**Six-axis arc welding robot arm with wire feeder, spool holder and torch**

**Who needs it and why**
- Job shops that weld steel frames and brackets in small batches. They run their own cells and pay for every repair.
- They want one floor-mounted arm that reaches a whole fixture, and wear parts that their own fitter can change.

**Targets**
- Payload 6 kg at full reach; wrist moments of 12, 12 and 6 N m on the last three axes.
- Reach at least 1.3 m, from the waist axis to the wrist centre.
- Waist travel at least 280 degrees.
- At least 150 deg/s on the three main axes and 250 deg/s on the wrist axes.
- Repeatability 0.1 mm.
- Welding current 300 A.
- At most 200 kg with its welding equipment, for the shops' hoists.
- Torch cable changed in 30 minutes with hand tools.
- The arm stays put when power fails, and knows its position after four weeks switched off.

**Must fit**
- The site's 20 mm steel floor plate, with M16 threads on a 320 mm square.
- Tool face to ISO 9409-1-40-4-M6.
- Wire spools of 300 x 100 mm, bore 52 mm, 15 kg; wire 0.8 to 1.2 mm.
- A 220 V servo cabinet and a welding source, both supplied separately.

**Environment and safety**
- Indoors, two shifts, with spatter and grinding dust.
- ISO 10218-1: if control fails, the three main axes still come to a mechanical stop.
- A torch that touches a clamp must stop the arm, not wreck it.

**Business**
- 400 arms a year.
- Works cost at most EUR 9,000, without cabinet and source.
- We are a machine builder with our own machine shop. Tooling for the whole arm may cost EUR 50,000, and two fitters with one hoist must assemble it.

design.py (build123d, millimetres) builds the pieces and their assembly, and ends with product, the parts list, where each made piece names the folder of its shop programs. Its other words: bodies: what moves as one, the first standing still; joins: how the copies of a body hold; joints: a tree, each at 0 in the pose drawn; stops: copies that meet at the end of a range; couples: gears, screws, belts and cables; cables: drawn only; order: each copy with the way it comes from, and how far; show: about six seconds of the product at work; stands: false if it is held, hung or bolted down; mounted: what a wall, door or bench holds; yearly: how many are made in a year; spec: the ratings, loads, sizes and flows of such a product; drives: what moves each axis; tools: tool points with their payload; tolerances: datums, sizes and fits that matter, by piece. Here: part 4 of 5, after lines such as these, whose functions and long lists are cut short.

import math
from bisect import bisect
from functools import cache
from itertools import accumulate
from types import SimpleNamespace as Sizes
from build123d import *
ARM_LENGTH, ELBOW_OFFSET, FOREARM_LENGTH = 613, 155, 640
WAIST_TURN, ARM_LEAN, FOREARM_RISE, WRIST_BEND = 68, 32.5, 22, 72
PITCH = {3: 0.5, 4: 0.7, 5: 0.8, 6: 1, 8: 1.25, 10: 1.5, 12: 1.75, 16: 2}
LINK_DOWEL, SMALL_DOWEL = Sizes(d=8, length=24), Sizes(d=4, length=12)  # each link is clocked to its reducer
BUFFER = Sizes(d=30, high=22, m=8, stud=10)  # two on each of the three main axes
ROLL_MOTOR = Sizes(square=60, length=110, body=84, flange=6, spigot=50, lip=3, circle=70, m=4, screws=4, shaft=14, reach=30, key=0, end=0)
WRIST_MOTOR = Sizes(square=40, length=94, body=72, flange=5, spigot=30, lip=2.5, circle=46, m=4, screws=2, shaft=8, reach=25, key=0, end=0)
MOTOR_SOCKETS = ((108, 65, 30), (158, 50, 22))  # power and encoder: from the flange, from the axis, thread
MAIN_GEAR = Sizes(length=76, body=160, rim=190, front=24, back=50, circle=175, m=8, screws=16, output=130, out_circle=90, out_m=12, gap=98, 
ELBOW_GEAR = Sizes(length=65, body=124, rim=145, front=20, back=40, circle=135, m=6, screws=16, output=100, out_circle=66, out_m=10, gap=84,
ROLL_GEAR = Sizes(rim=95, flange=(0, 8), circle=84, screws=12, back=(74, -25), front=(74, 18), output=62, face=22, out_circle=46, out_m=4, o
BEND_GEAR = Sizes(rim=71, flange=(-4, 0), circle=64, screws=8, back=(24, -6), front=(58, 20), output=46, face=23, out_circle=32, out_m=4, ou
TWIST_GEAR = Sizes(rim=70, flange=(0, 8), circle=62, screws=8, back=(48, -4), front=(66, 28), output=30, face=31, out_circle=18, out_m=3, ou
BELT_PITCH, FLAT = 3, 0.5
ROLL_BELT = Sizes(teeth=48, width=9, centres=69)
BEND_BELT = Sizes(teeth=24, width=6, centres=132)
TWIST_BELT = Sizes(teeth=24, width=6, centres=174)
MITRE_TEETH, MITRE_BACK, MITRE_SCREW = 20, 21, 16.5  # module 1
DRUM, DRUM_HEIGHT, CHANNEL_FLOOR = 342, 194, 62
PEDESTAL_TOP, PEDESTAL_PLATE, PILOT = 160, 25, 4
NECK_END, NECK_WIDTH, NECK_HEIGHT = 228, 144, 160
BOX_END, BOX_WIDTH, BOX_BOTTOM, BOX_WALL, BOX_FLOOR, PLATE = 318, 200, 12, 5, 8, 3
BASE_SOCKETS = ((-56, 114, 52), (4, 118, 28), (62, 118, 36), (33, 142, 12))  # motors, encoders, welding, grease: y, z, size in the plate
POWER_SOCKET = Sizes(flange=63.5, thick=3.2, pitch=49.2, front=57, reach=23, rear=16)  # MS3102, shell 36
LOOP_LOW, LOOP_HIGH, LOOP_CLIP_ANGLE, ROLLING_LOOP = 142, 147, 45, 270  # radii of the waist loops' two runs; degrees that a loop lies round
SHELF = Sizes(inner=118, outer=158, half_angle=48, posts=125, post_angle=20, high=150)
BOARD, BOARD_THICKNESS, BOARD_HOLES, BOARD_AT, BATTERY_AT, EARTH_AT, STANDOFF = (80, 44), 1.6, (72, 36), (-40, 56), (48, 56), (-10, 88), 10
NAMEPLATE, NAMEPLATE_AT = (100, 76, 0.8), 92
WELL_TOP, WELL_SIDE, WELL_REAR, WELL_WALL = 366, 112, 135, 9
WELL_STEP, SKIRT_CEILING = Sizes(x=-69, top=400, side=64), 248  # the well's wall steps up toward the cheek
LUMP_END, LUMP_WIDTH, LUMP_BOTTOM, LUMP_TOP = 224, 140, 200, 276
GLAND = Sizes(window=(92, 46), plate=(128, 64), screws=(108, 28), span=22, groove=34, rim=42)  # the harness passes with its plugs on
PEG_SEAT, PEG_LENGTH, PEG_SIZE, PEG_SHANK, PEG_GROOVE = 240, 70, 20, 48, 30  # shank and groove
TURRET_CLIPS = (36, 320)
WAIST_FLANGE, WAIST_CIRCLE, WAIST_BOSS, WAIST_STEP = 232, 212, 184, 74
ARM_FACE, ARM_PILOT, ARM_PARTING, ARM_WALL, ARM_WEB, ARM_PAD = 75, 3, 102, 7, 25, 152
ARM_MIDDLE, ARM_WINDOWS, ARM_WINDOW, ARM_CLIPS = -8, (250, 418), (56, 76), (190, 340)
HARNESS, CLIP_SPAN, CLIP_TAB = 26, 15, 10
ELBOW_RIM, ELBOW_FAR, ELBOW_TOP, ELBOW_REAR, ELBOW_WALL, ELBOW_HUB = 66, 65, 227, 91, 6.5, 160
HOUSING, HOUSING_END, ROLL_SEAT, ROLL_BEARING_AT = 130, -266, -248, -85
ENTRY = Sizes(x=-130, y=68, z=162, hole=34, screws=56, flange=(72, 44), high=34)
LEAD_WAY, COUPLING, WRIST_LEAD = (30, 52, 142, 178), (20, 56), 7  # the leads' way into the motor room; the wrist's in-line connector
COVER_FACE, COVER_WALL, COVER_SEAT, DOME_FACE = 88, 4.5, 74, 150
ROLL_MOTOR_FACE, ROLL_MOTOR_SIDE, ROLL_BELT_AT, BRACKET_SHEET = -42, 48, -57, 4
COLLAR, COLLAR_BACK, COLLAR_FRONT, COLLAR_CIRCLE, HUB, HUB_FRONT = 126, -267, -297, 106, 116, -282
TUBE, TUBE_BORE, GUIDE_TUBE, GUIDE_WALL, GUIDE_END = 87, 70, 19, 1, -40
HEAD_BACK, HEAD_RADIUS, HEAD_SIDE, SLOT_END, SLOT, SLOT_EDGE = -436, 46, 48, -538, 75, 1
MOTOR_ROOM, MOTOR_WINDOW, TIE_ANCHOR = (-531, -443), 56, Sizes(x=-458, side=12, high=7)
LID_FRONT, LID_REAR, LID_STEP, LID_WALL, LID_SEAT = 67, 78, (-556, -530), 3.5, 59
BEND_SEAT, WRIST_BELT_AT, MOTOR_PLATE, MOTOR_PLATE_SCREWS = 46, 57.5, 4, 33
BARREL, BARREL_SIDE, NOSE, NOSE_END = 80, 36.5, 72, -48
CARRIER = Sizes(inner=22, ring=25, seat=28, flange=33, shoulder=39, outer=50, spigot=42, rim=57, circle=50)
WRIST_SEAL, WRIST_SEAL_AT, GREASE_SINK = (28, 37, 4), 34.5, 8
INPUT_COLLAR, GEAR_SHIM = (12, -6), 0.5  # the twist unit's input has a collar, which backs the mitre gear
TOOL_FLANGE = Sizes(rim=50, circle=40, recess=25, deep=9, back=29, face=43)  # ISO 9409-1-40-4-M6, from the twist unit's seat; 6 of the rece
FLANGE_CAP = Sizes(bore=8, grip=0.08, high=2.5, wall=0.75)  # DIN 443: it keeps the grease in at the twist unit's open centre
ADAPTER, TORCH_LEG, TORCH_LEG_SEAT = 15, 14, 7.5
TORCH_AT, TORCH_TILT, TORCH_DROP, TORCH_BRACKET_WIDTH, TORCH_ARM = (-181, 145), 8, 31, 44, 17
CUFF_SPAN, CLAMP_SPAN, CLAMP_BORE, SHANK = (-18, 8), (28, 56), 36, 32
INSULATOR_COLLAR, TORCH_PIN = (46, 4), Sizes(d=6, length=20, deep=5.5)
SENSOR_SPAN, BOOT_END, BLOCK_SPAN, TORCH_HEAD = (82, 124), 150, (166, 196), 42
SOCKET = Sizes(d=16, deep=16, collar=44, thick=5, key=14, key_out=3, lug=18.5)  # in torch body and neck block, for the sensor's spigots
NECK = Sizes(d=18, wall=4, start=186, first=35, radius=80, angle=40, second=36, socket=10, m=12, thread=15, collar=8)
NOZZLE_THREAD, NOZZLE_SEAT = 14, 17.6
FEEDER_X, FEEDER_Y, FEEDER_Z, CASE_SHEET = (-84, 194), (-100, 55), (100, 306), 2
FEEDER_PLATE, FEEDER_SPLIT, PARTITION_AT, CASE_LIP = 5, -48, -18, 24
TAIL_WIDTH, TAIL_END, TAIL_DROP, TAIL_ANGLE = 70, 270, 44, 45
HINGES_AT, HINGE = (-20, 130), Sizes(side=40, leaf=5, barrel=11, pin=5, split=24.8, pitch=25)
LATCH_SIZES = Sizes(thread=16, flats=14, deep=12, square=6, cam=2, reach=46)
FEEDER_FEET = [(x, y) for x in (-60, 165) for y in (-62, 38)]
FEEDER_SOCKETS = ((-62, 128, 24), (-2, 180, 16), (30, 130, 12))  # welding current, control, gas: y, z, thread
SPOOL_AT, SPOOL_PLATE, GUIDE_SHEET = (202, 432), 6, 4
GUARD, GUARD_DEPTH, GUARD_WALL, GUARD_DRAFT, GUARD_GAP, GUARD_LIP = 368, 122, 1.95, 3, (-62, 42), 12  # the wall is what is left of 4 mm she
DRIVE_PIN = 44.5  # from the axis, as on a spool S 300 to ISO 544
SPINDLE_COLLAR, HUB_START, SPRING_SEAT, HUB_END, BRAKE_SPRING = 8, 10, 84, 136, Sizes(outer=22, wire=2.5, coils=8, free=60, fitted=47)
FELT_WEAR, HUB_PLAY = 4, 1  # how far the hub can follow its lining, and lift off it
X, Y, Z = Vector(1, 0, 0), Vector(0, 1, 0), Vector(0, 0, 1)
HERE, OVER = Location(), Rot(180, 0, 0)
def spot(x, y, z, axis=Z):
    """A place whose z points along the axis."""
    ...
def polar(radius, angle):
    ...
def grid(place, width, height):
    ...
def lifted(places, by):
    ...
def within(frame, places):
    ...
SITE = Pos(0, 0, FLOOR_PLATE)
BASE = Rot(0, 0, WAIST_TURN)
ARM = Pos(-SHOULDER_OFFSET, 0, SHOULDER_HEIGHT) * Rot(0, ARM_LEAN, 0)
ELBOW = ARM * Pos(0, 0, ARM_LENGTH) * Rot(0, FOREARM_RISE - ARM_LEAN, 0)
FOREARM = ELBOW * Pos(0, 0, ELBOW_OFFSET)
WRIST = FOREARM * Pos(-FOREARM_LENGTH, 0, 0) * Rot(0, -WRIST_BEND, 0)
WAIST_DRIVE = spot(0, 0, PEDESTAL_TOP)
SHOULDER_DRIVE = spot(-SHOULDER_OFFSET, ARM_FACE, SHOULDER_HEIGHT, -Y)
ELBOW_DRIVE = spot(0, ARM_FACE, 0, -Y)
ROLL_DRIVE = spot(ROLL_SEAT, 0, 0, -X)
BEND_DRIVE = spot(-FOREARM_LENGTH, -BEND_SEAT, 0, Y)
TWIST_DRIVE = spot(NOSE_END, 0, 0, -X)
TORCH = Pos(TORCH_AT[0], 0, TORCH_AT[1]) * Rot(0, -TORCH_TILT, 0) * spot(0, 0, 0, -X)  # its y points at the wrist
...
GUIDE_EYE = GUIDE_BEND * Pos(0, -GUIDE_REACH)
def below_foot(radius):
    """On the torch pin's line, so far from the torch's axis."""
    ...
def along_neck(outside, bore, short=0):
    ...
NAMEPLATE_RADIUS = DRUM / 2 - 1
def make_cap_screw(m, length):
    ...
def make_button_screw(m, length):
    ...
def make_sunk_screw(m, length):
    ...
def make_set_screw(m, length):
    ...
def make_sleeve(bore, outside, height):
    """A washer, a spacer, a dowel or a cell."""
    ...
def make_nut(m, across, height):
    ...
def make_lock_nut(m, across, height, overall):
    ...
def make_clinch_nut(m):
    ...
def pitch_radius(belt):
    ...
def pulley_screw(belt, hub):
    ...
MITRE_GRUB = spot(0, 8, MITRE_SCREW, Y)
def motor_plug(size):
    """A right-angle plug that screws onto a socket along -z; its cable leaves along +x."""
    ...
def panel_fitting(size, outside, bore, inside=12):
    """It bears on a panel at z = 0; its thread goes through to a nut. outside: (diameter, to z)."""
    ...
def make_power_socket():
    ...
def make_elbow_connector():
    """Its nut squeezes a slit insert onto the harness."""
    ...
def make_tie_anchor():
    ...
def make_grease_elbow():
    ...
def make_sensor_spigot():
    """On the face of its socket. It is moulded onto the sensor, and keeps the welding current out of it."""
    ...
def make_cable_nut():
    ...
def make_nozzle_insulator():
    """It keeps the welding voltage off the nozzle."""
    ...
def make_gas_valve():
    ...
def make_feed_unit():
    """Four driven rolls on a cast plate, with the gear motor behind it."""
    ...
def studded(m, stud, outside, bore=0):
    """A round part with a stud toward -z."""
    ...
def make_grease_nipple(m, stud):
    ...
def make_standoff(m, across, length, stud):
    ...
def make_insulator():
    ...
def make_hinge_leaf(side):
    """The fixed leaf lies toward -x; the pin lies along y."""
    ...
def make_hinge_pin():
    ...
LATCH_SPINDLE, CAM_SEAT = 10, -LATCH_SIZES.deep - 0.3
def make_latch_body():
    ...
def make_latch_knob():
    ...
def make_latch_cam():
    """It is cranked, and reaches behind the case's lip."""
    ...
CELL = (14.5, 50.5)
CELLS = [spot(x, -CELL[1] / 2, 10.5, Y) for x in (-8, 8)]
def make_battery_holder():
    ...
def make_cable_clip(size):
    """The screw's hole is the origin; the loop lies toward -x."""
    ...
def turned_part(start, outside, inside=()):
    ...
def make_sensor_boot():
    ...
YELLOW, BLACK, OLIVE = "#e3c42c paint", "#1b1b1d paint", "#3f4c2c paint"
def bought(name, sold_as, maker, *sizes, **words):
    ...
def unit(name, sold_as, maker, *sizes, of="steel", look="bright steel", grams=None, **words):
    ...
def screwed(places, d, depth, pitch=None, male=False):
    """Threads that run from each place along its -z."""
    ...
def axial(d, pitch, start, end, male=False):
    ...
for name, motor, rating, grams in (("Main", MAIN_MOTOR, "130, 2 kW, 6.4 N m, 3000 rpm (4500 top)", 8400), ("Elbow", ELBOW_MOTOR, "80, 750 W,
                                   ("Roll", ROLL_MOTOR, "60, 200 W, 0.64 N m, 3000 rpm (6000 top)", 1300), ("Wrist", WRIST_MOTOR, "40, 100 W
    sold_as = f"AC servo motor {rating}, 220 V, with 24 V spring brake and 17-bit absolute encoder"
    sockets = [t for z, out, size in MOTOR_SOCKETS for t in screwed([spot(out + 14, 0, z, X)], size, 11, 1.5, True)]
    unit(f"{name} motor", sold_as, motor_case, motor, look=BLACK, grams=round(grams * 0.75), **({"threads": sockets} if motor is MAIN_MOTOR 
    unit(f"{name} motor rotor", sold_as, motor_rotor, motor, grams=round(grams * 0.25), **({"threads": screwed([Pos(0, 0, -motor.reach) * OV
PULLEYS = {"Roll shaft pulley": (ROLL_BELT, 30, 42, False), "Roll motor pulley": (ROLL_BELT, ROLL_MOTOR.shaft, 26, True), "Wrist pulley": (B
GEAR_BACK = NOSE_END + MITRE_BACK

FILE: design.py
for name, sizes in (("Lock nut M4", (4, 7, 3.2, 5)), ("Brake nut", (12, 18, 10.8, 14.4)), ("Lock nut M16", (16, 24, 14.8, 19.6))):
    bought(name, f"ISO10511 M{sizes[0]}", make_lock_nut, *sizes)
bought("Clinch nut M4", "CLINCH M4", make_clinch_nut, 4)
unit("Drive pin", "round spacer 9 x 10, tapped M5", make_sleeve, 5, 9, 10, look="zinc steel", threads=axial(5, 0.8, 0, 10))
unit("Buffer", f"polyurethane stop buffer {BUFFER.d} x {BUFFER.high}, stud M{BUFFER.m}", studded, BUFFER.m, BUFFER.stud, [(BUFFER.d, BUFFER.high - 3), (BUFFER.d - 4, BUFFER.high)],
     of="rubber", look="black rubber", threads=axial(BUFFER.m, PITCH[BUFFER.m], 0, -BUFFER.stud, True))
unit("Grease nipple", "grease nipple DIN 71412 A M6", make_grease_nipple, 6, 5.5, look="zinc steel", threads=axial(6, 1, 0, -5.5, True))
unit("Elbow grease nipple", "grease nipple, taper thread M10 x 1.5, head to DIN 71412", make_grease_nipple, 10, 8, look="zinc steel", threads=axial(10, 1.5, 0, -8, True))
unit("Grease elbow", "elbow fitting M6, for a 6 grease tube", make_grease_elbow, of="brass", look="nickel", threads=axial(6, 1, 0, -6, True))
unit("Bulkhead nipple", "bulkhead grease nipple M12, head to DIN 71412, for a 6 tube", panel_fitting, 12, [(17, 5), (4.5, 9), (6.5, 13)], 2, look="zinc steel", threads=axial(12, 1.5, 0, -12, True))
unit("Grommet", f"slit nbr grommet for a {GLAND.groove} hole in {PLATE} sheet, grips {HARNESS}", turned_part, -4, [(GLAND.rim, 0), (GLAND.groove, PLATE), (GLAND.rim, PLATE + 4)], [(HARNESS, PLATE + 4)], of="rubber", look="black rubber")
unit("Cable sleeve", "nylon bush for a 17 hole, bore 16", turned_part, -8, [(GUIDE_TUBE - 2 * GUIDE_WALL + 0.08, 0), (GUIDE_TUBE + 2, 5)], [(16, 5)], of="PA6", look="white plastic")
unit("Tie anchor", "cable tie anchor 12 x 12, insert M4", make_tie_anchor, of="PA6", look="white plastic", threads=axial(4, PITCH[4], 0, 1.5 - TIE_ANCHOR.high))
unit("Wrist lead coupling", "keyed in-line connector, 24 crimp contacts, 500 V, 5 A, plug and socket", turned_part, -COUPLING[1] / 2, [(COUPLING[0], COUPLING[1] / 2)], of="PA6", look="black plastic", grams=35)
unit("Blanking plug", "ribbed push-in plug for an M6 hole", studded, 6, 6, [(9, 1)], of="rubber", look=YELLOW)
for name, size in (("Cable clip", HARNESS), ("Coupling clip", COUPLING[0]), ("Lead clip", 2 * WRIST_LEAD)):
    unit(name, f"P-clip {size}, rubber lined, M6", make_cable_clip, size, look="black rubber", grams=size - 3)
unit("Shelf post", f"hexagon standoff M6 x {SHELF.high}, male and female", make_standoff, 6, 10, SHELF.high, 10, look="zinc steel", threads=axial(6, 1, 0, -10, True) + axial(6, 1, SHELF.high, SHELF.high - 15))
unit("Board standoff", f"hexagon standoff M3 x {STANDOFF}, male and female", make_standoff, 3, 5.5, STANDOFF, 3, of="brass", look="brass", threads=axial(3, 0.5, 0, -3, True) + axial(3, 0.5, STANDOFF, STANDOFF - 7.5))
LATCH_UNIT, HINGE_UNIT = "quarter-turn latch with wing knob and detents, body M16", "torque hinge 40 x 40, left, 0.8 N m, for M4"
unit("Latch body", LATCH_UNIT, make_latch_body, of="PA6", look="black plastic", threads=axial(LATCH_SIZES.thread, 1.5, 0, -LATCH_SIZES.deep, True))

unit("Latch knob", LATCH_UNIT, make_latch_knob, of="zinc", look="black plastic", threads=axial(4, PITCH[4], CAM_SEAT - LATCH_SIZES.cam, CAM_SEAT - LATCH_SIZES.cam + 9))
unit("Latch cam", f"cranked cam {LATCH_SIZES.reach} for a quarter-turn latch, square {LATCH_SIZES.square}", make_latch_cam, look="zinc steel")
unit("Hinge fixed leaf", HINGE_UNIT, make_hinge_leaf, -1, of="zinc", look=BLACK, grams=32)
unit("Hinge moving leaf", HINGE_UNIT, make_hinge_leaf, 1, of="zinc", look=BLACK, grams=27)
unit("Hinge pin", HINGE_UNIT, make_hinge_pin, grams=6)
unit("Battery holder", "clip holder for two AA cells, with contacts, a plus lead for each and a keyed plug", make_battery_holder, of="ABS", look="black plastic")
unit("Backup cell", "lithium cell ER14505, AA, 3.6 V", make_sleeve, 0, *CELL, look="#6a4a9c plastic", grams=19)
unit("Feeder insulator", "standoff insulator 25 x 23, two tapped holes M6", make_insulator, of="bakelite", look="black plastic",
     threads=screwed([OVER, Pos(0, 0, FEEDER_Z[0] - FEEDER_DECK - FEEDER_PLATE)], 6, 10))
unit("Feed unit", "four-roll wire feed unit, insulated from its mounting, with gear motor 24 V 80 W and encoder, wire 0.8 to 1.2", make_feed_unit, of="aluminium", look="grey steel", grams=2100, threads=screwed(FEED_HOLES, 5, 12))
unit("Gas valve", "solenoid gas valve 24 V 6 W, bulkhead M12", make_gas_valve, of="brass", look="brass", grams=110, threads=axial(12, 1.5, 12, -CASE_SHEET, True))
for name, (_, _, size) in zip(("Motor power plug", "Encoder plug"), MOTOR_SOCKETS):
    unit(name, f"keyed circular plug MS3108, right angle, shell thread {size}", motor_plug, size, of="aluminium", look=OLIVE, grams=size * 4, threads=axial(size, 1.5, 0, 12))
FITTINGS = {  # sold as, thread, outside, bore, finish
    "Encoder socket": ("keyed circular panel socket, 26 pins, 60 V, 3 A", 28, [(38, 4), (30, 20)], 18, OLIVE),
    "Welding socket": ("welding panel socket 350 A with gas and control lines", 36, [(48, 4), (40, 26)], 26, "black plastic"),
    "Euro socket": ("Euro torch socket 500 A", 36, [(54, 5), (33, 20)], 10, "black plastic"),
    "Wire coupling": ("wire conduit quick coupling, bulkhead M12", 12, [(22, 8), (16, 14), (22, 40), (15, 62)], 4, "blackened steel"),
    "Current plug": ("welding cable connector 35-50, 350 A, panel socket with plug", 24, [(36, 6), (26, 16), (32, 66), (20, 76)], 16, "black rubber"),
    "Control plug": ("keyed circular connector, 12 pins, panel socket with plug, 60 V, 7 A", 16, [(22, 4), (20, 30)], 12, "black plastic")}
for name, (sold_as, size, outside, bore, look) in FITTINGS.items():
    unit(name, sold_as, panel_fitting, size, outside, bore, of="PA6", look=look, grams=size * 4, threads=axial(size, 1.5, 0, -12, True) + (axial(33, 2, 20, 5, True) if name == "Euro socket" else []))
unit("Motor socket", "keyed circular flange socket MS3102, shell 36, insert 36-10: 48 pins, 500 V, 13 A", make_power_socket, of="aluminium", look=OLIVE, grams=140)
unit("Elbow connector", f"flanged cable gland with a slit insert, grips {HARNESS}", make_elbow_connector, of="PA6", look="black plastic")
for size in (12, 16, 24, 28, 36):
    unit(f"Panel nut M{size}", f"panel nut M{size} x 1.5", make_nut, size, size + 5, 5, of="brass", look="nickel", threads=axial(size, 1.5, 0, 5))
unit("Torch cable plug", "Euro torch plug with kink guard", turned_part, 5, [(50, 30), (44, 38), (50, 76)], [(33, 21), (12, 76)], of="PA6", look="black plastic", grams=220, threads=axial(33, 2, 5, 21))
CABLE_END = "end fitting of a torch cable 350 A, nut M24"
unit("Torch cable nut", CABLE_END, make_cable_nut, of="brass", look="brass", threads=axial(24, 1.5, NUT_END, CUFF_SPAN[1] + 3) + screwed([NUT_SCREW], 4, 6.5))
unit("Torch cable cuff", CABLE_END, turned_part, CUFF_SPAN[0], [(42, CUFF_SPAN[1])], [(8, CUFF_SPAN[0] + 8), (20, CUFF_SPAN[1])], of="rubber", look="black rubber")
SENSOR = "torch collision sensor with break contact, 24 V, insulated at both ends"
unit("Collision sensor", SENSOR, turned_part, SENSOR_SPAN[0] + SOCKET.thick, [(48, SENSOR_SPAN[1]), (26, BLOCK_SPAN[0] - SOCKET.thick)], [(8, BLOCK_SPAN[0] - SOCKET.thick)], of="aluminium", look="chrome", grams=290)
unit("Sensor spigot", SENSOR, make_sensor_spigot, of="PPS-GF40", look="black plastic")
unit("Sensor boot", SENSOR, make_sensor_boot, of="rubber", look="black rubber")
unit("Nozzle insulator", "MIG nozzle insulator M14 x 1, glass and silicone laminate G7, 250 C", make_nozzle_insulator, of="glass and silicone laminate", look="white plastic", grams=3, threads=axial(NOZZLE_THREAD, 1, 6, 20))
unit("Contact tip", "MIG contact tip M6 x 40, wire 1.2", studded, 6, 7, [(8, 24), (6, 33)], 1.4, of="copper", look="copper", threads=axial(6, 1, 0, -7, True))
unit("Neck sleeve", "silicone heat-shrink sleeve 28 to 16, 200 C", along_neck, NECK.d + 1.6, NECK.d + 0.1, NECK.socket, of="silicone", look="black rubber")
unit("Cable lug", "tube terminal M8, 50 mm2", make_sleeve, 8.4, 19.5, 4, of="copper", look="tin")
unit("Earth lug M4", "ring terminal M4, 2.5 mm2", make_sleeve, 4.3, 8, 0.8, of="copper", look="tin")
unit("Earth lug M6", "ring terminal M6, 2.5 mm2", make_sleeve, 6.4, 11, 0.8, of="copper", look="tin")


# ======== The order of assembly. Each copy gets its place and its body where it is fitted

places, bodies, joins = {}, {"base": []}, []


def fit(piece, body, *spots):
    names = [f"{piece}-{len(places.setdefault(piece, [])) + k + 1}" for k in range(len(spots))]
    places[piece] += within(SITE, spots)
    bodies.setdefault(body, []).extend(names)
    return names


def heading(place, axis=Z):
    return (place * Pos(axis)).position - place.position


def step(names, way, travel):
    return {"put": names, "from": way, "travel": travel}


def first(piece, body, place):
    return {"put": fit(piece, body, place)}


def put(piece, body, spots, axis=Z, travel=40):
    """Copies that come in along an axis of their own."""
    spots = spots if isinstance(spots, list) else [spots]
    return step(fit(piece, body, *spots), heading(spots[0], axis), travel)


def group(name, steps, way, travel):
    return [{"group": name, "steps": steps}, step(["@" + name], way, travel)]


def screws(m, length, body, holes, grip, look="blackened steel", kind="Screw", reach=2):
    """Screws through so much grip into the holes. All go in with threadlocker, but those of terminals, torch and spool guard."""
    name = f"{kind} M{m}x{length}" if look != YELLOW else f"Painted {kind.lower()} M{m}x{length}"
    standard, maker = {"Screw": ("ISO4762", make_cap_screw), "Button screw": ("ISO7380", make_button_screw), "Set screw": ("ISO4026", make_set_screw),
                       "Sunk screw": ("ISO10642", make_sunk_screw)}[kind]
    bought(name, f"{standard} M{m}x{length}", maker, m, length, finish=look)
    return put(name, body, lifted(holes, grip), travel=length + reach)


def pressed(put_step, onto, how="press"):
    joins.extend([name, onto, how] for name in put_step["put"])
    return put_step


def motor(name, body, rotor_body, face, rotor=None):
    return fit(f"{name} motor", body, face) + fit(f"{name} motor rotor", rotor_body, rotor or face)


def grease_outlet(body, place):
    return [put("Sealing ring", body, place, travel=30), screws(6, 8, body, [place], 1, reach=30)]


def small_dowels(body, holes, deep, into):
    return pressed(put("Small dowel", body, lifted(holes, -deep), travel=SMALL_DOWEL.length), into)


def link_pin(body, gear, drive, link, pin="Diamond dowel"):
    """It is pressed into the link on the bench, and slides into the strain wave unit, whose bearing takes no press force."""
    return pressed(put(pin, body, output_dowel(gear, drive) * Pos(0, 0, gear.dowel.length / 2) * OVER, travel=30), link)


def clinch_nuts(sheet, holes, through=None, body="elbow"):
    nuts = pressed(put("Clinch nut M4", body, [FOREARM * hole * Pos(0, 0, -CASE_SHEET) * OVER for hole in holes], travel=4), sheet)
    return {"put": nuts["put"], "path": [nuts["from"] * nuts["travel"], through]} if through else nuts


def cycloidal_drive(name, gear, drive, output, nipple, housing, body, output_body, rotor_body):
    """The reducer takes its dowel under the press, with the anvil behind the carrier; then seal, reducer and motor go into their housing."""
    face, out = drive * Pos(0, 0, gear.gap), heading(drive, -Z)
    size, carrier = gear.motor, fit(f"{name} reducer carrier", output_body, output)
    return [
        pressed(put(f"{name} shaft seal", body, drive * Pos(0, 0, gear.length + 1), -Z, 80), housing),
        put(f"{name} case O-ring", body, drive * Pos(0, 0, gear.length), -Z, 80),
        *group(rotor_body.replace("rotor", "reducer"), [
            {"put": fit(f"{name} reducer case", body, drive) + carrier + fit(f"{name} reducer input gear", rotor_body, drive)},
            pressed(put("Link dowel", output_body, carrier_dowel(gear, output) * Pos(0, 0, -LINK_DOWEL.length / 2), travel=LINK_DOWEL.length), carrier[0])], out, 110),
        screws(gear.m, 40 if gear is MAIN_GEAR else 30, body, case_holes(gear, drive), gear.back - gear.front),
        *([put("Grease nipple" if gear is MAIN_GEAR else "Elbow grease nipple", body, nipple, travel=30)] if nipple else []),
        step(motor(name, body, rotor_body, face), -out, 160),
        screws(size.m, 25 if gear is MAIN_GEAR else 16, body, motor_holes(size, face), size.flange),
        screws(size.end, 40, rotor_body, [face * Pos(0, 0, -size.reach) * OVER], gear.gap - size.reach - gear.pinion),
        put(f"{name} carrier O-ring", output_body, drive * Pos(0, 0, 1), -Z, 10)]


def motor_plugs(face, turn):
    return [put(name, "turret", face * spot(out + 3, 0, z, X) * Rot(0, 0, turn), travel=16) for name, (z, out, _) in zip(("Motor power plug", "Encoder plug"), MOTOR_SOCKETS)]


def strain_wave(name, body, output_body, input_body, drive, shaft=None, output=None):
    return fit(f"{name} reducer case", body, drive) + fit(f"{name} reducer output", output_body, output or drive) + fit(f"{name} reducer input", input_body, shaft or drive)


def keyed_pulley(name, body, place, axis=Z):
    belt, bore, hub, _ = PULLEYS[name]
    grub = place * pulley_screw(belt, hub)
    return [put(name, body, place, axis, 36), screws(4 if hub else 3, 6, body, [grub], bore / 2 - FLAT + 6 - (hub / 2 or pitch_radius(belt)), kind="Set screw", reach=60)]


def mitre_gear(body, place):
    return [put("Mitre gear", body, place, -Z, 20), screws(3, 4, body, [place * MITRE_GRUB], -FLAT, kind="Set screw")]


def bearing(name, housing, body, shaft, shaft_body, place, axis, travel=30):
    outer, inner = fit(f"{name} outer ring", body, place), fit(f"{name} inner ring", shaft_body, place)
    joins.extend([ring, seat, "press"] for ring, seat in ((outer[0], housing), (inner[0], shaft)) if seat)
    return step(outer + inner, heading(place, axis), travel)


def panel(name, body, place, thickness, size=None):
    size = size or FITTINGS[name][1]
    return [put(name, body, place, travel=16), put(f"Panel nut M{size}", body, place * Pos(0, 0, -thickness) * OVER, travel=12)]


def wrist_motor(name, side, belt):
    """On its plate, with its leads toward the top of the head. They are drawn out of the window and plugged in first."""
    plate, wheel, rotor_body = FOREARM * WRIST_PLATES[side], FOREARM * WRIST_LINES[side] * Pos(belt.centres, 0), f"{name} rotor"
    face = plate * OVER * Rot(0, 0, 90 if side else -90)
    holes = motor_holes(WRIST_MOTOR, face)
    return [*group(f"{name} motor", [
        first("Wrist motor plate", "forearm", plate),
        step(motor("Wrist", "forearm", rotor_body, face, plate * Rot(0, 180, 0)), heading(face), 30),
        put("Washer M4", "forearm", lifted(holes, WRIST_MOTOR.flange), travel=100),
        screws(4, 10, "forearm", holes, WRIST_MOTOR.flange + 0.8, reach=90),
        *keyed_pulley("Wrist pulley", rotor_body, wheel)], heading(wheel), 110),
        screws(4, 10, "forearm", within(plate, PLATE_SLOTS), MOTOR_PLATE)]


def belt_on(name, body, line):
    return {"put": fit(name, body, line), "in_place": "wound"}  # an endless belt, hooked over the motor's pulley and slid onto the plain one before the motor is drawn back in its slots


SHOULDER_FACE, WAIST_FACE = SHOULDER_DRIVE * MAIN_MOTOR_FACE, WAIST_DRIVE * MAIN_MOTOR_FACE
PANEL, BOARD_FACE = BASE * BOX_FACE, BASE * BOX_FACE * Pos(*BOARD_AT, -STANDOFF) * OVER
ROLL, BEND, TWIST, GUN = FOREARM * ROLL_DRIVE, FOREARM * BEND_DRIVE, WRIST * TWIST_DRIVE, WRIST * TORCH
BEND_OUTPUT = WRIST * Pos(FOREARM_LENGTH, 0, 0) * BEND_DRIVE
CROSS = FOREARM * Pos(-FOREARM_LENGTH, 0, 0) * CROSS_SHAFT
MESH = Rot(0, 0, 180 / MITRE_TEETH + WRIST_BEND % (360 / MITRE_TEETH))
FORWARD, ABOVE = heading(FOREARM, -X), heading(FOREARM)

# The waist is built with the base clamped over the opening of an assembly stand, where its screws are reached from below; only then is the base bolted down
waist = [
    first("Base", "base", BASE),
    *(put("Buffer", "base", BASE * place, travel=14) for place in BUFFERS),
    put("Grease elbow", "base", BASE * WAIST_INLET, travel=10),
    put("Cable clip", "base", within(BASE, FLOOR_CLIP_HOLES), travel=150),
    screws(6, 12, "base", within(BASE, FLOOR_CLIP_HOLES), 2),
    put("Shelf post", "base", within(BASE, SHELF_POSTS), travel=150),
    put("Loop shelf", "base", BASE * Pos(0, 0, CHANNEL_FLOOR + SHELF.high)),
    screws(6, 12, "base", lifted(within(BASE, SHELF_POSTS), SHELF.high), PLATE, kind="Button screw"),
    pressed(put("Nameplate", "base", BASE * Rot(0, 0, 90) * Pos(NAMEPLATE_RADIUS, 0, NAMEPLATE_AT) * Rot(0, -1.05, 0) * Pos(0.08 - NAMEPLATE_RADIUS, 0)
                * Rot(0, 0, -math.degrees(NAMEPLATE[0] / NAMEPLATE_RADIUS) / 2), X), "Base-1", "glue"),
    *group("turret", [
        first("Turret", "turret", HERE),
        *group("waist drive", [
            first("Waist flange", "turret", WAIST_DRIVE),
            *grease_outlet("turret", WAIST_DRIVE * WAIST_OUTLET),
            *cycloidal_drive("Main", MAIN_GEAR, WAIST_DRIVE, BASE * WAIST_DRIVE, None, "Waist flange-1", "turret", "base", "waist rotor")], -Z, 260),
        screws(8, 40, "turret", WAIST_HOLES, WAIST_STEP - MAIN_GEAR.back),
        put("Stop peg", "turret", PEG, travel=PEG_SHANK + 10),
        screws(5, 8, "turret", [PEG_SCREW], -1.5, kind="Set screw"),
        put("Cable clip", "turret", TURRET_CLIP_HOLES),
        screws(6, 10, "turret", TURRET_CLIP_HOLES, 2),
        put("Cable clip", "turret", SKIRT_CLIP_HOLES, travel=60),
        screws(6, 12, "turret", SKIRT_CLIP_HOLES, 2),
        *(put("Buffer", "turret", seat, travel=14) for seat in on_draft(SHOULDER_BUFFERS)),
        *group("gland", [
            first("Gland plate", "turret", GLAND_FACE),
            put("Grommet", "turret", GROMMETS, -Y, 30),
            put("Gland plate", "turret", GLAND_FACE * Rot(0, 0, 180), Y, 30)], X, 14),
        screws(5, 12, "turret", GLAND_HOLES, PLATE, YELLOW)], Z, 80),
    screws(12, 45, "base", carrier_holes(MAIN_GEAR, BASE * WAIST_DRIVE), PEDESTAL_PLATE),
    put("Connector box", "base", BASE, X),
    screws(6, 20, "base", within(BASE, BOX_HOLES[1:]), BOX_FLOOR),
    put("Earth lug M6", "base", BASE * BOX_HOLES[0] * Pos(0, 0, BOX_FLOOR), travel=10),
    screws(6, 20, "base", [BASE * BOX_HOLES[0]], BOX_FLOOR + 0.8),
    *group("connector panel", [
        first("Connector plate", "base", BASE),
        put("Motor socket", "base", PANEL * Pos(*BASE_SOCKETS[0][:2], PLATE), travel=20),
        screws(4, 8, "base", within(BASE, POWER_SOCKET_HOLES), POWER_SOCKET.thick),
        *(s for name, (y, z, size) in zip(("Encoder socket", "Welding socket", "Bulkhead nipple"), BASE_SOCKETS[1:]) for s in panel(name, "base", PANEL * Pos(y, z, PLATE), PLATE, size)),
        put("Board standoff", "base", [BASE * hole * OVER for hole in STANDOFF_HOLES], travel=6),
        put("Battery board", "base", BOARD_FACE),
        screws(3, 6, "base", grid(BOARD_FACE, *BOARD_HOLES), BOARD_THICKNESS),
        put("Battery holder", "base", PANEL * Pos(*BATTERY_AT) * OVER),
        screws(3, 5, "base", [BASE * hole * OVER for hole in BATTERY_HOLES], 2),
        pressed(step(fit("Backup cell", "base", *within(PANEL * Pos(*BATTERY_AT) * OVER, CELLS)), heading(PANEL, -Z), 14), "Battery holder-1", "snap"),
        screws(4, 10, "base", [BASE * EARTH_HOLE], PLATE, "zinc steel", "Button screw"),
        *(put("Earth lug M4", "base", BASE * EARTH_HOLE * OVER * Pos(0, 0, z), travel=10) for z in (0, 0.8)),
        put("Lock nut M4", "base", BASE * EARTH_HOLE * OVER * Pos(0, 0, 1.6), travel=10)], heading(PANEL), 50),
    screws(5, 12, "base", within(BASE, PLATE_HOLES), PLATE)]
anchors = [put("Washer M16", "base", within(BASE, ANCHORS), travel=700), screws(16, 50, "base", within(BASE, ANCHORS), 3, reach=700)]

shoulder = [
    *cycloidal_drive("Main", MAIN_GEAR, SHOULDER_DRIVE, ARM * ARM_ROOT, SHOULDER_DRIVE * SHOULDER_NIPPLE, "Turret-1", "turret", "upper arm", "shoulder rotor"),
    *motor_plugs(WAIST_FACE, 180), *motor_plugs(SHOULDER_FACE, 180),
    *group("upper arm", [
        first("Upper arm", "upper arm", ARM),
        *(s for floor in HUB_FLOORS for s in grease_outlet("upper arm", ARM * floor)),
        put("Cable clip", "upper arm", within(ARM, CLIP_HOLES)),
        screws(6, 12, "upper arm", within(ARM, CLIP_HOLES), 2)], Y, 40),
    put("Washer M12", "upper arm", lifted(carrier_holes(MAIN_GEAR, ARM * ARM_ROOT), ARM_WEB)),
    screws(12, 45, "upper arm", carrier_holes(MAIN_GEAR, ARM * ARM_ROOT), ARM_WEB + 2.5)]

elbow = [
    *group("elbow", [
        first("Elbow housing", "elbow", ELBOW),
        *cycloidal_drive("Elbow", ELBOW_GEAR, ELBOW * ELBOW_DRIVE, ARM * ARM_HEAD, ELBOW * ELBOW_NIPPLE, "Elbow housing-1", "elbow", "upper arm", "elbow rotor"),
        pressed(put("Blanking plug", "elbow", within(ELBOW, EQUIPMENT_HOLES[:2]), travel=8), "Elbow housing-1"),
        *(put("Buffer", "elbow", ELBOW * seat, travel=14) for seat in on_draft(ELBOW_BUFFERS)),
        put("Elbow connector", "elbow", ELBOW * ENTRY_FACE),
        screws(5, 16, "elbow", within(ELBOW * ENTRY_FACE, ENTRY_HOLES), 5),
        *group("coupling", [
            first("Wrist lead coupling", "elbow", ELBOW * LEAD_CLIP_HOLES[0] * spot(-clip_reach(COUPLING[0]), 0, COUPLING[0] / 2 + 1.5, Y)),
            pressed(put("Coupling clip", "elbow", ELBOW * LEAD_CLIP_HOLES[0], Y), "Wrist lead coupling-1", "clamp")], -Y, 140),
        put("Lead clip", "elbow", ELBOW * LEAD_CLIP_HOLES[1], travel=140),
        screws(6, 8, "elbow", within(ELBOW, LEAD_CLIP_HOLES), 2),
        *group("roll reducer", [
            {"put": strain_wave("Roll", "elbow", "forearm", "roll shaft", ROLL, ELBOW * ROLL_PULLEY * Pos(0, 0, ROLL_BELT_AT - ROLL_SEAT))},
            put("Roll shaft", "roll shaft", ELBOW * ROLL_SHAFT),
            screws(5, 6, "roll shaft", [ELBOW * ROLL_SHAFT * SLEEVE_SCREWS[0]], -FLAT, kind="Set screw"),
            screws(5, 6, "roll shaft", [ELBOW * ROLL_SHAFT * SLEEVE_SCREWS[1]], 0, kind="Set screw")], FORWARD, 230),
        screws(3, 14, "elbow", unit_holes(ROLL_GEAR, ROLL), ROLL_GEAR.flange[1]),
        bearing("Roll bearing", "Elbow housing-1", "elbow", "Roll shaft-1", "roll shaft", FOREARM * spot(ROLL_BEARING_AT, 0, 0, X), Z, 200),
        *keyed_pulley("Roll shaft pulley", "roll shaft", ELBOW * ROLL_PULLEY, -Z),
        *group("roll hub", [
            first("Roll hub", "forearm", ROLL),
            link_pin("forearm", ROLL_GEAR, ROLL, "Roll hub-1"),
            pressed(put("Guide tube", "forearm", FOREARM * spot(HUB_FRONT, 0, 0, X), travel=20), "Roll hub-1"),
            small_dowels("forearm", [ROLL * COLLAR_DOWEL], SMALL_DOWEL.length / 2, "Roll hub-1")], FORWARD, 240),
        screws(4, 20, "forearm", output_holes(ROLL_GEAR, ROLL), ROLL_SEAT - HUB_FRONT - ROLL_GEAR.face),
        *(pressed(put("Cable sleeve", "forearm", FOREARM * end, travel=far), "Guide tube-1") for end, far in ((spot(HUB_FRONT, 0, 0, -X), 12), (spot(GUIDE_END, 0, 0, X), 150))),
        *group("roll motor", [
            first("Roll motor bracket", "elbow", ELBOW),
            step(motor("Roll", "elbow", "roll rotor", ELBOW * ROLL_MOTOR_AT * Rot(0, 0, 90), ELBOW * ROLL_LINE * Pos(ROLL_BELT.centres, 0, ROLL_BELT_AT - ROLL_MOTOR_FACE) * Rot(0, 180, 0)), -FORWARD, 120),
            screws(4, 10, "elbow", motor_holes(ROLL_MOTOR, ELBOW * ROLL_MOTOR_AT), ROLL_MOTOR.flange),
            *keyed_pulley("Roll motor pulley", "roll rotor", ELBOW * ROLL_LINE * Pos(ROLL_BELT.centres, 0))], -Y, 150),
        belt_on("Roll belt", "elbow", ELBOW * ROLL_LINE),
        screws(5, 12, "elbow", within(ELBOW, BRACKET_HOLES), BRACKET_SHEET)], -Y, 40),
    put("Washer M10", "upper arm", lifted(carrier_holes(ELBOW_GEAR, ARM * ARM_HEAD), ARM_WEB)),
    screws(10, 45, "upper arm", carrier_holes(ELBOW_GEAR, ARM * ARM_HEAD), ARM_WEB + 2),
    put("Rear plate", "elbow", ELBOW * REAR_FACE, travel=30),
    screws(4, 10, "elbow", within(ELBOW, REAR_HOLES), PLATE, YELLOW),
    put("Access cover", "elbow", ELBOW, -Z, 20),
    screws(4, 10, "elbow", within(ELBOW, ACCESS_HOLES), PLATE, YELLOW),
    put("Elbow gasket", "elbow", ELBOW, -Y, 100),
    put("Elbow cover", "elbow", ELBOW, -Y, 100),
    screws(5, 16, "elbow", within(ELBOW, COVER_HOLES), COVER_SEAT - ELBOW_RIM, YELLOW)]

wrist = [
    step(fit("Forearm", "forearm", FOREARM), FORWARD, 40),
    screws(5, 25, "forearm", within(FOREARM, COLLAR_HOLES), HUB_FRONT - COLLAR_FRONT, YELLOW, reach=400),
    {"put": fit("Tie anchor", "forearm", FOREARM * ANCHOR_HOLE * Pos(0, 0, -6)), "path": [ABOVE * -24, Y * -70]},
    screws(4, 10, "forearm", [FOREARM * ANCHOR_HOLE], 0, YELLOW, "Button screw"),
    *group("wrist body", [
        first("Wrist body", "wrist", WRIST),
        link_pin("wrist", BEND_GEAR, BEND_OUTPUT, "Wrist body-1"),
        put("Grease nipple", "wrist", WRIST * WRIST_PORTS[0], travel=30),
        *grease_outlet("wrist", WRIST * WRIST_PORTS[1])], FORWARD, 110),
    # Both units' output faces and the twist unit's flange are bedded in flange sealant, which keeps the mitre gears' grease in
    step(strain_wave("Bend", "forearm", "wrist", "bend input", BEND, FOREARM * WRIST_LINES[0] * Rot(0, 180, 0) * Pos(0, 0, WRIST_BELT_AT - BEND_SEAT), BEND_OUTPUT), -Y, 40),
    screws(3, 10, "forearm", unit_holes(BEND_GEAR, FOREARM * BEND_FLANGE), 4),
    screws(4, 14, "wrist", output_holes(BEND_GEAR, BEND_OUTPUT), 6),
    *group("twist reducer", [
        {"put": strain_wave("Twist", "wrist", "flange", "twist input", TWIST)},
        put("Gear spacer", "twist input", TWIST * Pos(0, 0, GEAR_BACK + GEAR_SHIM), -Z),
        put("Gear shim", "twist input", TWIST * Pos(0, 0, GEAR_BACK), -Z, 20),
        *mitre_gear("twist input", TWIST * Pos(0, 0, NOSE_END))], heading(TWIST), 50),
    screws(3, 14, "wrist", unit_holes(TWIST_GEAR, TWIST), TWIST_GEAR.flange[1]),
    *group("cross shaft", [
        first("Cross shaft", "cross shaft", CROSS * MESH),  # it stands on the anvil while both bearings are pressed on
        bearing("Cross shaft bearing", None, "wrist", "Cross shaft-1", "cross shaft", CROSS * Pos(0, 0, CARRIER.inner), Z, 50),
        put("Bevel carrier", "wrist", WRIST * CROSS_SHAFT, travel=50),
        bearing("Cross shaft bearing", None, "wrist", "Cross shaft-1", "cross shaft", CROSS * Pos(0, 0, CARRIER.outer - 5), Z),
        put("Bevel carrier O-ring", "wrist", WRIST * CROSS_SHAFT * Pos(0, 0, CARRIER.ring), -Z, 10),
        *mitre_gear("cross shaft", CROSS * MESH)], Y, 50),
    screws(3, 10, "wrist", within(WRIST * CROSS_SHAFT, CARRIER_HOLES), CARRIER.flange - CARRIER.seat),
    *group("bearing cap", [
        first("Bearing cap", "forearm", FOREARM * OVER * BEND_FLANGE),
        bearing("Wrist bearing", "Bearing cap-1", "forearm", "Bevel carrier-1", "wrist", CROSS * Pos(0, 0, CARRIER.shoulder), -Z),
        pressed(put("Wrist shaft seal", "forearm", CROSS * Pos(0, 0, WRIST_SEAL_AT), -Z, 10), "Bearing cap-1")], Y, 40),
    screws(3, 10, "forearm", unit_holes(BEND_GEAR, FOREARM * OVER * BEND_FLANGE), 4),
    put("Pulley spacer", "cross shaft", CROSS * Pos(0, 0, CARRIER.outer)),
    *keyed_pulley("Plain wrist pulley", "bend input", FOREARM * WRIST_LINES[0]),
    *keyed_pulley("Plain wrist pulley", "cross shaft", FOREARM * WRIST_LINES[1] * MESH),
    *wrist_motor("bend", 0, BEND_BELT),
    *wrist_motor("twist", 1, TWIST_BELT),
    belt_on("Bend belt", "forearm", FOREARM * WRIST_LINES[0]),
    belt_on("Twist belt", "forearm", FOREARM * WRIST_LINES[1]),
    *group("tool flange", [
        first("Tool flange", "flange", TWIST),
        link_pin("flange", TWIST_GEAR, TWIST, "Tool flange-1", "Flange dowel"),
        pressed(put("Flange cap", "flange", TWIST * Pos(0, 0, TOOL_FLANGE.face - TOOL_FLANGE.deep - FLANGE_CAP.high), travel=20), "Tool flange-1")], heading(TWIST), 40),
    screws(3, 10, "flange", output_holes(TWIST_GEAR, TWIST), TOOL_FLANGE.face - TOOL_FLANGE.deep - TWIST_GEAR.face),
    *(s for side in SIDES for s in (
        put("Wrist gasket", "forearm", FOREARM * side, -Y),
        put("Wrist cover", "forearm", FOREARM * side, -Y),
        screws(3, 16, "forearm", within(FOREARM * side, LID_HOLES), LID_SEAT - HEAD_SIDE)))]

GUN_SEATS, GUN_TIP = within(GUN, SENSOR_SEATS), GUN * TORCH_TIP
SPIGOT_RINGS, GUN_LUGS = lifted(GUN_SEATS, 0.6 - SOCKET.deep), [face * LUG_HOLE for face in GUN_SEATS]

torch = [
    *group("adapter", [first("Torch adapter", "flange", TWIST), pressed(put("Dowel", "flange", TWIST * DOWEL_HOLE * Pos(0, 0, -8)), "Torch adapter-1")], heading(TWIST), 20),
    *group("torch", [
        first("Torch clamp", "flange", GUN),
        small_dowels("flange", [GUN * CLAMP_DOWELS[0]], SMALL_DOWEL.length / 2, "Torch clamp-1"),
        pressed(put("Diamond dowel", "flange", GUN * CLAMP_DOWELS[1] * CLAMP_DIAGONAL * Pos(0, 0, -SMALL_DOWEL.length / 2), travel=SMALL_DOWEL.length), "Torch clamp-1"),
        *group("torch body", [
            first("Torch body", "flange", GUN),
            pressed(put("Torch insulator", "flange", GUN, -Z, 60), "Torch body-1"),
            small_dowels("flange", [GUN_SEATS[0] * SPIGOT_KEY], SMALL_DOWEL.length - SOCKET.key_out, "Torch body-1")], heading(GUN), 60),
        put("Torch pin", "flange", GUN * below_foot(SHANK / 2 - TORCH_PIN.deep), travel=24),  # it clocks the torch and stops it lengthwise; the bracket shuts it in
        screws(4, 20, "flange", [GUN * PINCH_HOLE], 11.5),
        put("Torch bracket", "flange", WRIST) | {"from": heading(GUN, Y), "travel": 10},
        screws(5, 25, "flange", within(GUN, CLAMP_HOLES), TORCH_ARM, "zinc steel", "Button screw"),
        put("Spigot O-ring", "flange", SPIGOT_RINGS[0], travel=20),
        step(fit("Collision sensor", "flange", GUN) + fit("Sensor boot", "flange", GUN) + fit("Sensor spigot", "flange", *GUN_SEATS), heading(GUN), 20),
        *group("neck", [
            first("Torch neck", "flange", GUN),
            pressed(put("Neck block", "flange", GUN, -Z, 14), "Torch neck-1", "solder"),  # silver brazed by flame, in a jig that sets the bend to the key
            small_dowels("flange", [GUN_SEATS[1] * SPIGOT_KEY], SMALL_DOWEL.length - SOCKET.key_out, "Neck block-1"),
            put("Spigot O-ring", "flange", SPIGOT_RINGS[1], travel=20),
            {"put": fit("Neck sleeve", "flange", GUN), "along": "Torch neck-1"},  # it is shrunk on
            put("Gas diffuser", "flange", GUN_TIP, travel=16),
            put("Contact tip", "flange", GUN_TIP * Pos(0, 0, 36), travel=10),
            *group("nozzle", [
                first("Gas nozzle", "flange", GUN_TIP),
                pressed(put("Nozzle insulator", "flange", GUN_TIP, -Z, 16), "Gas nozzle-1")], heading(GUN_TIP), 70)], heading(GUN), 20),
        screws(6, 12, "flange", [face * SPIGOT_SCREW for face in GUN_SEATS], 12 - (TORCH_HEAD - SOCKET.d) / 2 - FLAT, kind="Set screw"),
        put("Cable lug", "flange", GUN_LUGS, travel=6),
        put("Conical washer M8", "flange", lifted(GUN_LUGS, 4), travel=6),
        screws(8, 16, "flange", GUN_LUGS, 6, kind="Button screw"),
        put("Insulating collar", "flange", GUN, -Z, 20),
        step(fit("Torch cable nut", "flange", GUN) + fit("Torch cable cuff", "flange", GUN), heading(GUN, -Z), 16),
        screws(4, 6, "flange", [GUN * NUT_SCREW], 0, "zinc steel", "Button screw")], heading(TWIST), 20),
    screws(6, 35, "flange", within(TWIST, TOOL_HOLES), ADAPTER + TORCH_LEG_SEAT, "zinc steel")]
joins += [["Torch clamp-1", "Torch insulator-1", "clamp"], ["Torch cable cuff-1", "Torch cable nut-1", "press"]]

FEET = [FOREARM * Pos(x, y, FEEDER_DECK + FEEDER_PLATE) for x, y in FEEDER_FEET]
CAM_SCREW = FOREARM * LATCH * Pos(0, 0, CAM_SEAT - LATCH_SIZES.cam) * OVER
feeder = [
    *group("feeder bracket", [
        first("Feeder bracket", "elbow", FOREARM),
        put("Feeder insulator", "elbow", FEET),
        screws(6, 12, "elbow", [foot * OVER for foot in FEET], FEEDER_PLATE, kind="Button screw")], ABOVE, 20),
    screws(6, 16, "elbow", within(ELBOW, FEEDER_HOLES), FEEDER_PLATE),
    *group("feeder case", [first("Feeder case", "elbow", FOREARM), clinch_nuts("Feeder case-1", FLOOR_HOLES), clinch_nuts("Feeder case-1", LIP_HOLES, ABOVE * 220)], ABOVE, 40),
    screws(6, 10, "elbow", [FOREARM * Pos(x, y, FEEDER_Z[0]) for x, y in FEEDER_FEET], CASE_SHEET, kind="Button screw"),
    *panel("Euro socket", "elbow", FOREARM * CASE_FRONT, CASE_SHEET),
    *panel("Wire coupling", "elbow", FOREARM * CASE_REAR, CASE_SHEET),
    *panel("Current plug", "elbow", FOREARM * CASE_SOCKETS[0], CASE_SHEET),
    *panel("Control plug", "elbow", FOREARM * CASE_SOCKETS[1], CASE_SHEET),
    put("Gas valve", "elbow", FOREARM * CASE_SOCKETS[2], -Z, 30),
    put("Panel nut M12", "elbow", FOREARM * CASE_SOCKETS[2], travel=30),
    *group("feed unit", [
        first("Feeder partition", "elbow", FOREARM),
        *(clinch_nuts("Feeder partition-1", holes) for holes in (lifted(HOOD_HOLES, -CASE_SHEET), *WING_HOLES)),
        put("Feed unit", "elbow", FOREARM * FEED_UNIT, travel=80),
        screws(5, 12, "elbow", within(FOREARM * FEED_UNIT, FEED_HOLES), CASE_SHEET)], ABOVE, 220),
    screws(4, 6, "elbow", within(FOREARM, FLOOR_HOLES), CASE_SHEET, kind="Button screw", reach=210),
    *(screws(4, 8, "elbow", within(FOREARM, holes), CASE_SHEET, kind="Button screw") for holes in WING_HOLES),
    put("Feeder hood", "elbow", FOREARM, Y, 120),
    screws(4, 6, "elbow", within(FOREARM, LIP_HOLES), CASE_SHEET, kind="Button screw"),
    *group("feeder lid", [
        first("Feeder lid", "lid", FOREARM),
        clinch_nuts("Feeder lid-1", DOOR_HOLES, body="lid"),
        step(fit("Latch body", "lid", FOREARM * LATCH) + fit("Latch knob", "latch", FOREARM * LATCH), -Y, 20),
        put("Panel nut M16", "lid", FOREARM * LATCH * Pos(0, 0, -CASE_SHEET) * OVER, travel=16),
        put("Latch cam", "latch", FOREARM * LATCH, -Z, 16),
        put("Washer M4", "latch", CAM_SCREW, travel=10),
        screws(4, 8, "latch", [CAM_SCREW], 0.8)], ABOVE, 220),
    *(step(fit("Hinge fixed leaf", "elbow", at) + fit("Hinge pin", "elbow", at) + fit("Hinge moving leaf", "lid", at), ABOVE, 20) for at in within(FOREARM, HINGES)),
    screws(4, 12, "elbow", within(FOREARM, HOOD_HOLES), HINGE.leaf, kind="Sunk screw"),
    screws(4, 12, "lid", within(FOREARM, DOOR_HOLES), HINGE.leaf, kind="Sunk screw"),
    put("Torch cable plug", "elbow", FOREARM * CASE_FRONT, travel=20)]

BEHIND_SPOOL = SPOOL * Pos(0, 0, -SPOOL_PLATE - GUIDE_SHEET) * OVER
BEHIND_GUIDE = [hole * Pos(0, 0, -SPOOL_PLATE) * OVER for hole in GUIDE_HOLES]
spool = [
    *group("spool bracket", [
        first("Spool bracket", "turret", HERE),
        put("Guide arm", "turret", HERE, Y, 10),
        put("Washer M5", "turret", lifted(BEHIND_GUIDE, GUIDE_SHEET), travel=10),
        screws(5, 10, "turret", BEHIND_GUIDE, GUIDE_SHEET + 1),
        *panel("Wire coupling", "turret", GUIDE_EYE, GUIDE_SHEET)], -Y, 20),
    screws(8, 16, "turret", SPOOL_HOLES, SPOOL_PLATE, kind="Button screw"),
    put("Spool guard", "turret", SPOOL, travel=30),
    put("Washer M5", "turret", lifted(within(SPOOL, GUARD_HOLES), GUARD_WALL), travel=10),
    screws(5, 8, "turret", within(SPOOL, GUARD_HOLES), GUARD_WALL + 1, kind="Button screw"),
    put("Spindle", "turret", SPOOL),
    put("Washer M16", "turret", BEHIND_SPOOL, travel=26),
    put("Lock nut M16", "turret", BEHIND_SPOOL * Pos(0, 0, 3), travel=25),
    put("Friction washer", "turret", SPOOL * Pos(0, 0, SPINDLE_COLLAR), travel=150),
    *group("spool hub", [
        first("Spool hub", "spool hub", SPOOL),
        screws(5, 12, "spool hub", [SPOOL * Pos(0, DRIVE_PIN, HUB_START + 6) * OVER], 6, kind="Button screw"),
        put("Drive pin", "spool hub", SPOOL * Pos(0, DRIVE_PIN, HUB_START + 6), travel=125)], heading(SPOOL), 150),  # it ties the spool to the brake
    put("Washer M12", "turret", SPOOL * Pos(0, 0, SPRING_SEAT), travel=75),
    put("Brake spring", "turret", SPOOL * Pos(0, 0, SPRING_SEAT + 2.5), travel=75),
    put("Hub stop", "turret", SPOOL * Pos(0, 0, SPRING_SEAT + 2.5 + HUB_PLAY), travel=75),
    put("Washer M12", "turret", SPOOL * Pos(0, 0, HUB_END - 2.5), travel=25),
    put("Brake nut", "turret", SPOOL * Pos(0, 0, HUB_END), travel=20),
    put("Spool nut", "spool hub", SPOOL)]

# The cables are laid before the covers that hide them go on, and are not in the order
# The connector plate is part of the finished harness, whose other ends pass tunnel, gland and elbow entry with their plugs on
order = waist + anchors + shoulder + elbow + wrist + torch + feeder + spool


# ======== Cables

def cable(d, *legs, finish="black rubber"):
    """Each leg is (body, frame, points ...); the cable's heading at a point follows its neighbours."""
    marks = [(body, (SITE * frame * Pos(*point)).position) for body, frame, *points in legs for point in points]
    def way(k):
        before, here, after = marks[max(k - 1, 0)][1], marks[k][1], marks[min(k + 1, len(marks) - 1)][1]
        return sum(((b - a) / (b - a).length ** 2 for a, b in ((before, here), (here, after)) if (b - a).length > 0), Vector()).normalized()
    return {"d": d, "finish": finish, "through": [[body, point, way(k)] for k, (body, point) in enumerate(marks)]}


def tie(bundle, k, finish="white plastic"):
    """A cable tie round a bundle, at one of its points."""
    body, point, way = bundle["through"][k]
    return cable(2.5, (body, SITE.inverse() * Plane(point, z_dir=way).location, *((*polar(bundle["d"] / 2 + 1, angle), 0) for angle in range(0, 360, 44))), finish=finish)


def from_base(socket, way):
    """From a socket through the tunnel and a clip, in a rolling loop round the pedestal, and through a clip and the gland out of the turret."""
    (y, z, _), low, high = socket, CHANNEL_FLOOR + HARNESS / 2 + 1.5, SKIRT_CEILING - HARNESS / 2 - 1.5
    fold, bend, side, level = (ROLLING_LOOP - way * WAIST_TURN) / 2, (high - low) / 2, way * GLAND.span, GLAND_FACE.position.Z
    def along(radius, end, height):
        count = round((end - LOOP_CLIP_ANGLE) / 35) + 1
        return [(*polar(radius, way * angle), height) for angle in (LOOP_CLIP_ANGLE - 10, *(LOOP_CLIP_ANGLE + (end - LOOP_CLIP_ANGLE) * k / count for k in range(count + 1)))]
    u_turn = [(*polar(LOOP_LOW + 2, way * (fold + math.degrees(out / LOOP_LOW))), low + bend + up) for out, up in (polar(bend, angle) for angle in (-45, 0, 45))]
    return [("base", BASE, (BOX_END - 14, y, z), (BOX_END - 50, y * 0.8, z - 4), (NECK_END, way * 25, 103), (186, way * 16, 93), (143, way * 38, 84), *along(LOOP_LOW, fold, low), *u_turn),
            ("turret", HERE, *along(LOOP_HIGH, fold + way * WAIST_TURN, high)[::-1], (142, way * 54, high + 1), (172, way * 30, level - 1), (LUMP_END - 16, side, level), (LUMP_END + 12, side, level))]


def in_the_clips(side):
    """Through the clips on the turret's far wall."""
    return "turret", HERE, *((TURRET_CLIPS[0] + run, WELL_SIDE + HARNESS / 2 + 1.5, TURRET_CLIPS[1] + side * CLIP_SPAN) for run in (16, -16))


def up_the_arm(across):
    y = ARM_PAD + HARNESS / 2 + 1.5
    return ("upper arm", ARM, (across, y + 8, 90), *((across, y, z + run) for z in ARM_CLIPS for run in (-16, 16)))


def plug_end(face, socket):
    z, out, size = socket
    return "turret", face, (out + 3 + size * 2.1 - 5, -size * 1.6 - 6, z), (out + 3 + size * 2.1 - 5, -size * 1.6, z)


def from_entry(x, z):
    """From the harness's end in the elbow's gland, along the far wall into the motor room."""
    return (ENTRY.x + x, ENTRY.y + 8, ENTRY.z + z / 2), (ENTRY.x + x + 6, ENTRY.y - 18, ENTRY.z + z * 0.7), (ENTRY.x + 34, 41 - x / 2, ENTRY.z - 2 + z), (ROLL_BEARING_AT + 14, 41 - x / 2, ENTRY.z - 2 + z)


COUPLING_AT, LEAD_CLIP_AT = ((hole * Pos(-clip_reach(size), 0, size / 2 + 1.5)).position for hole, size in zip(LEAD_CLIP_HOLES, (COUPLING[0], 2 * WRIST_LEAD)))
UNDER_ANCHOR = HEAD_RADIUS - 6 - TIE_ANCHOR.high - WRIST_LEAD / 2
SPLIT = (316, 20, 423)  # the motors' leads leave the harness here
FORK, TAIL, CONTROL_PINS = (339, 0, -68), (TAIL_END + 42, -4, 4), (FEEDER_X[1] - 12, *FEEDER_SOCKETS[1][:2])
# Supply, all from the cabinet through the sockets on the base:
#   310 V DC link, six servo drives: waist and shoulder 11 A (33 peak) on 2.5 mm2 and three pins a phase, elbow 4.4 A (13) on 1 mm2, roll 1.6 A (5), bend and twist 1 A (3) on 0.5 mm2; motor socket, harness, power leads
#   earth: a core to each motor's case, and from the motor socket to the stud on the connector plate and on to the base
#   24 V 5 A for the six brakes, one relay each; same leads. The cabinet holds the breakers, and the two-channel stop circuit that takes the torque off and drops the brakes
#   5 V 2 A for the six encoders, each on its drive's RS-485 input; encoder socket, harness, encoder leads
#   3.6 V 1 mA backup for the encoders: battery holder, fuses and diodes on the battery board, encoder cores at their socket
#   welding source: 350 A on 50 mm2, 24 V 4 A for feed unit and gas valve, and the gas hose; welding socket, welding bundle. The current returns through the work
#   the collision sensor's break contact goes through the torch cable and the control lead into the stop circuit
# The harness holds leads of 10, 10, 7, 7, 6 and five of 5, which fill 68% of it; the welding bundle holds 14, 11 and 8, which pack into 25
harness = cable(HARNESS, *from_base(BASE_SOCKETS[0], -1), ("turret", HERE, (326, -20, 252), (392, -14, 312), (384, 2, 388), SPLIT, (220, 70, 404), (130, 120, 354)), in_the_clips(1),
                ("turret", HERE, (-70, 148, 346), (-150, 178, 410), (-170, 186, 500)), up_the_arm(ARM_MIDDLE - CLIP_SPAN),
                ("upper arm", ARM, (-32, 180, 470), (-30, 198, 560)),  # it crosses the elbow's axis outside the arm
                ("elbow", ELBOW, (-14, 206, 44), (-36, 204, 110), (-80, 188, 150), (ENTRY.x + 13, 152, ENTRY.z - 2), (ENTRY.x, ENTRY.y + ENTRY.high, ENTRY.z), (ENTRY.x, ENTRY.y + 8, ENTRY.z)))
welding = cable(HARNESS, *from_base(BASE_SOCKETS[2], 1), ("turret", HERE, (330, 24, 248), (402, 31, 292), (410, 46, 372), (334, 72, 417), (230, 108, 382), (136, 124, 324)), in_the_clips(-1),
                ("turret", HERE, (-70, 152, 312), (-146, 198, 380), (-152, 212, 480)), up_the_arm(ARM_MIDDLE + CLIP_SPAN),
                ("upper arm", ARM, (30, 178, 424), (102, 232, 498)),  # it bows out on the far side, with slack for the elbow's lowest angle
                ("elbow", HERE, (320, 280, 877), (430, 135, 881), (486, 38, 910)), ("elbow", FOREARM, FORK, TAIL, (TAIL_END + 32, -4, 34)))
cables = [
    harness, welding, *(tie(welding, k) for k in (-6, -5, -4)),
    cable(3, ("elbow", FOREARM * TAIL_SLOPE, *((TAIL_DROP - 11, y, z) for y, z in ((18, 8), (18, -6), (10, -26), (-12, -26), (-18, -6), (-18, 8)))), finish="black plastic"),  # tie
    cable(14, ("elbow", FOREARM, FORK, (340, -24, 20), (312, -56, 106), (FEEDER_X[1] + 76, *FEEDER_SOCKETS[0][:2]))),
    cable(11, ("elbow", FOREARM, FORK, (366, 0, 30), (358, 0, 110), (292, -2, 172), (FEEDER_X[1] + 30, *FEEDER_SOCKETS[1][:2]))),
    cable(8, ("elbow", FOREARM, TAIL, (318, 14, 60), (276, 26, 112), (FEEDER_X[1] + 24, *FEEDER_SOCKETS[2][:2]))),
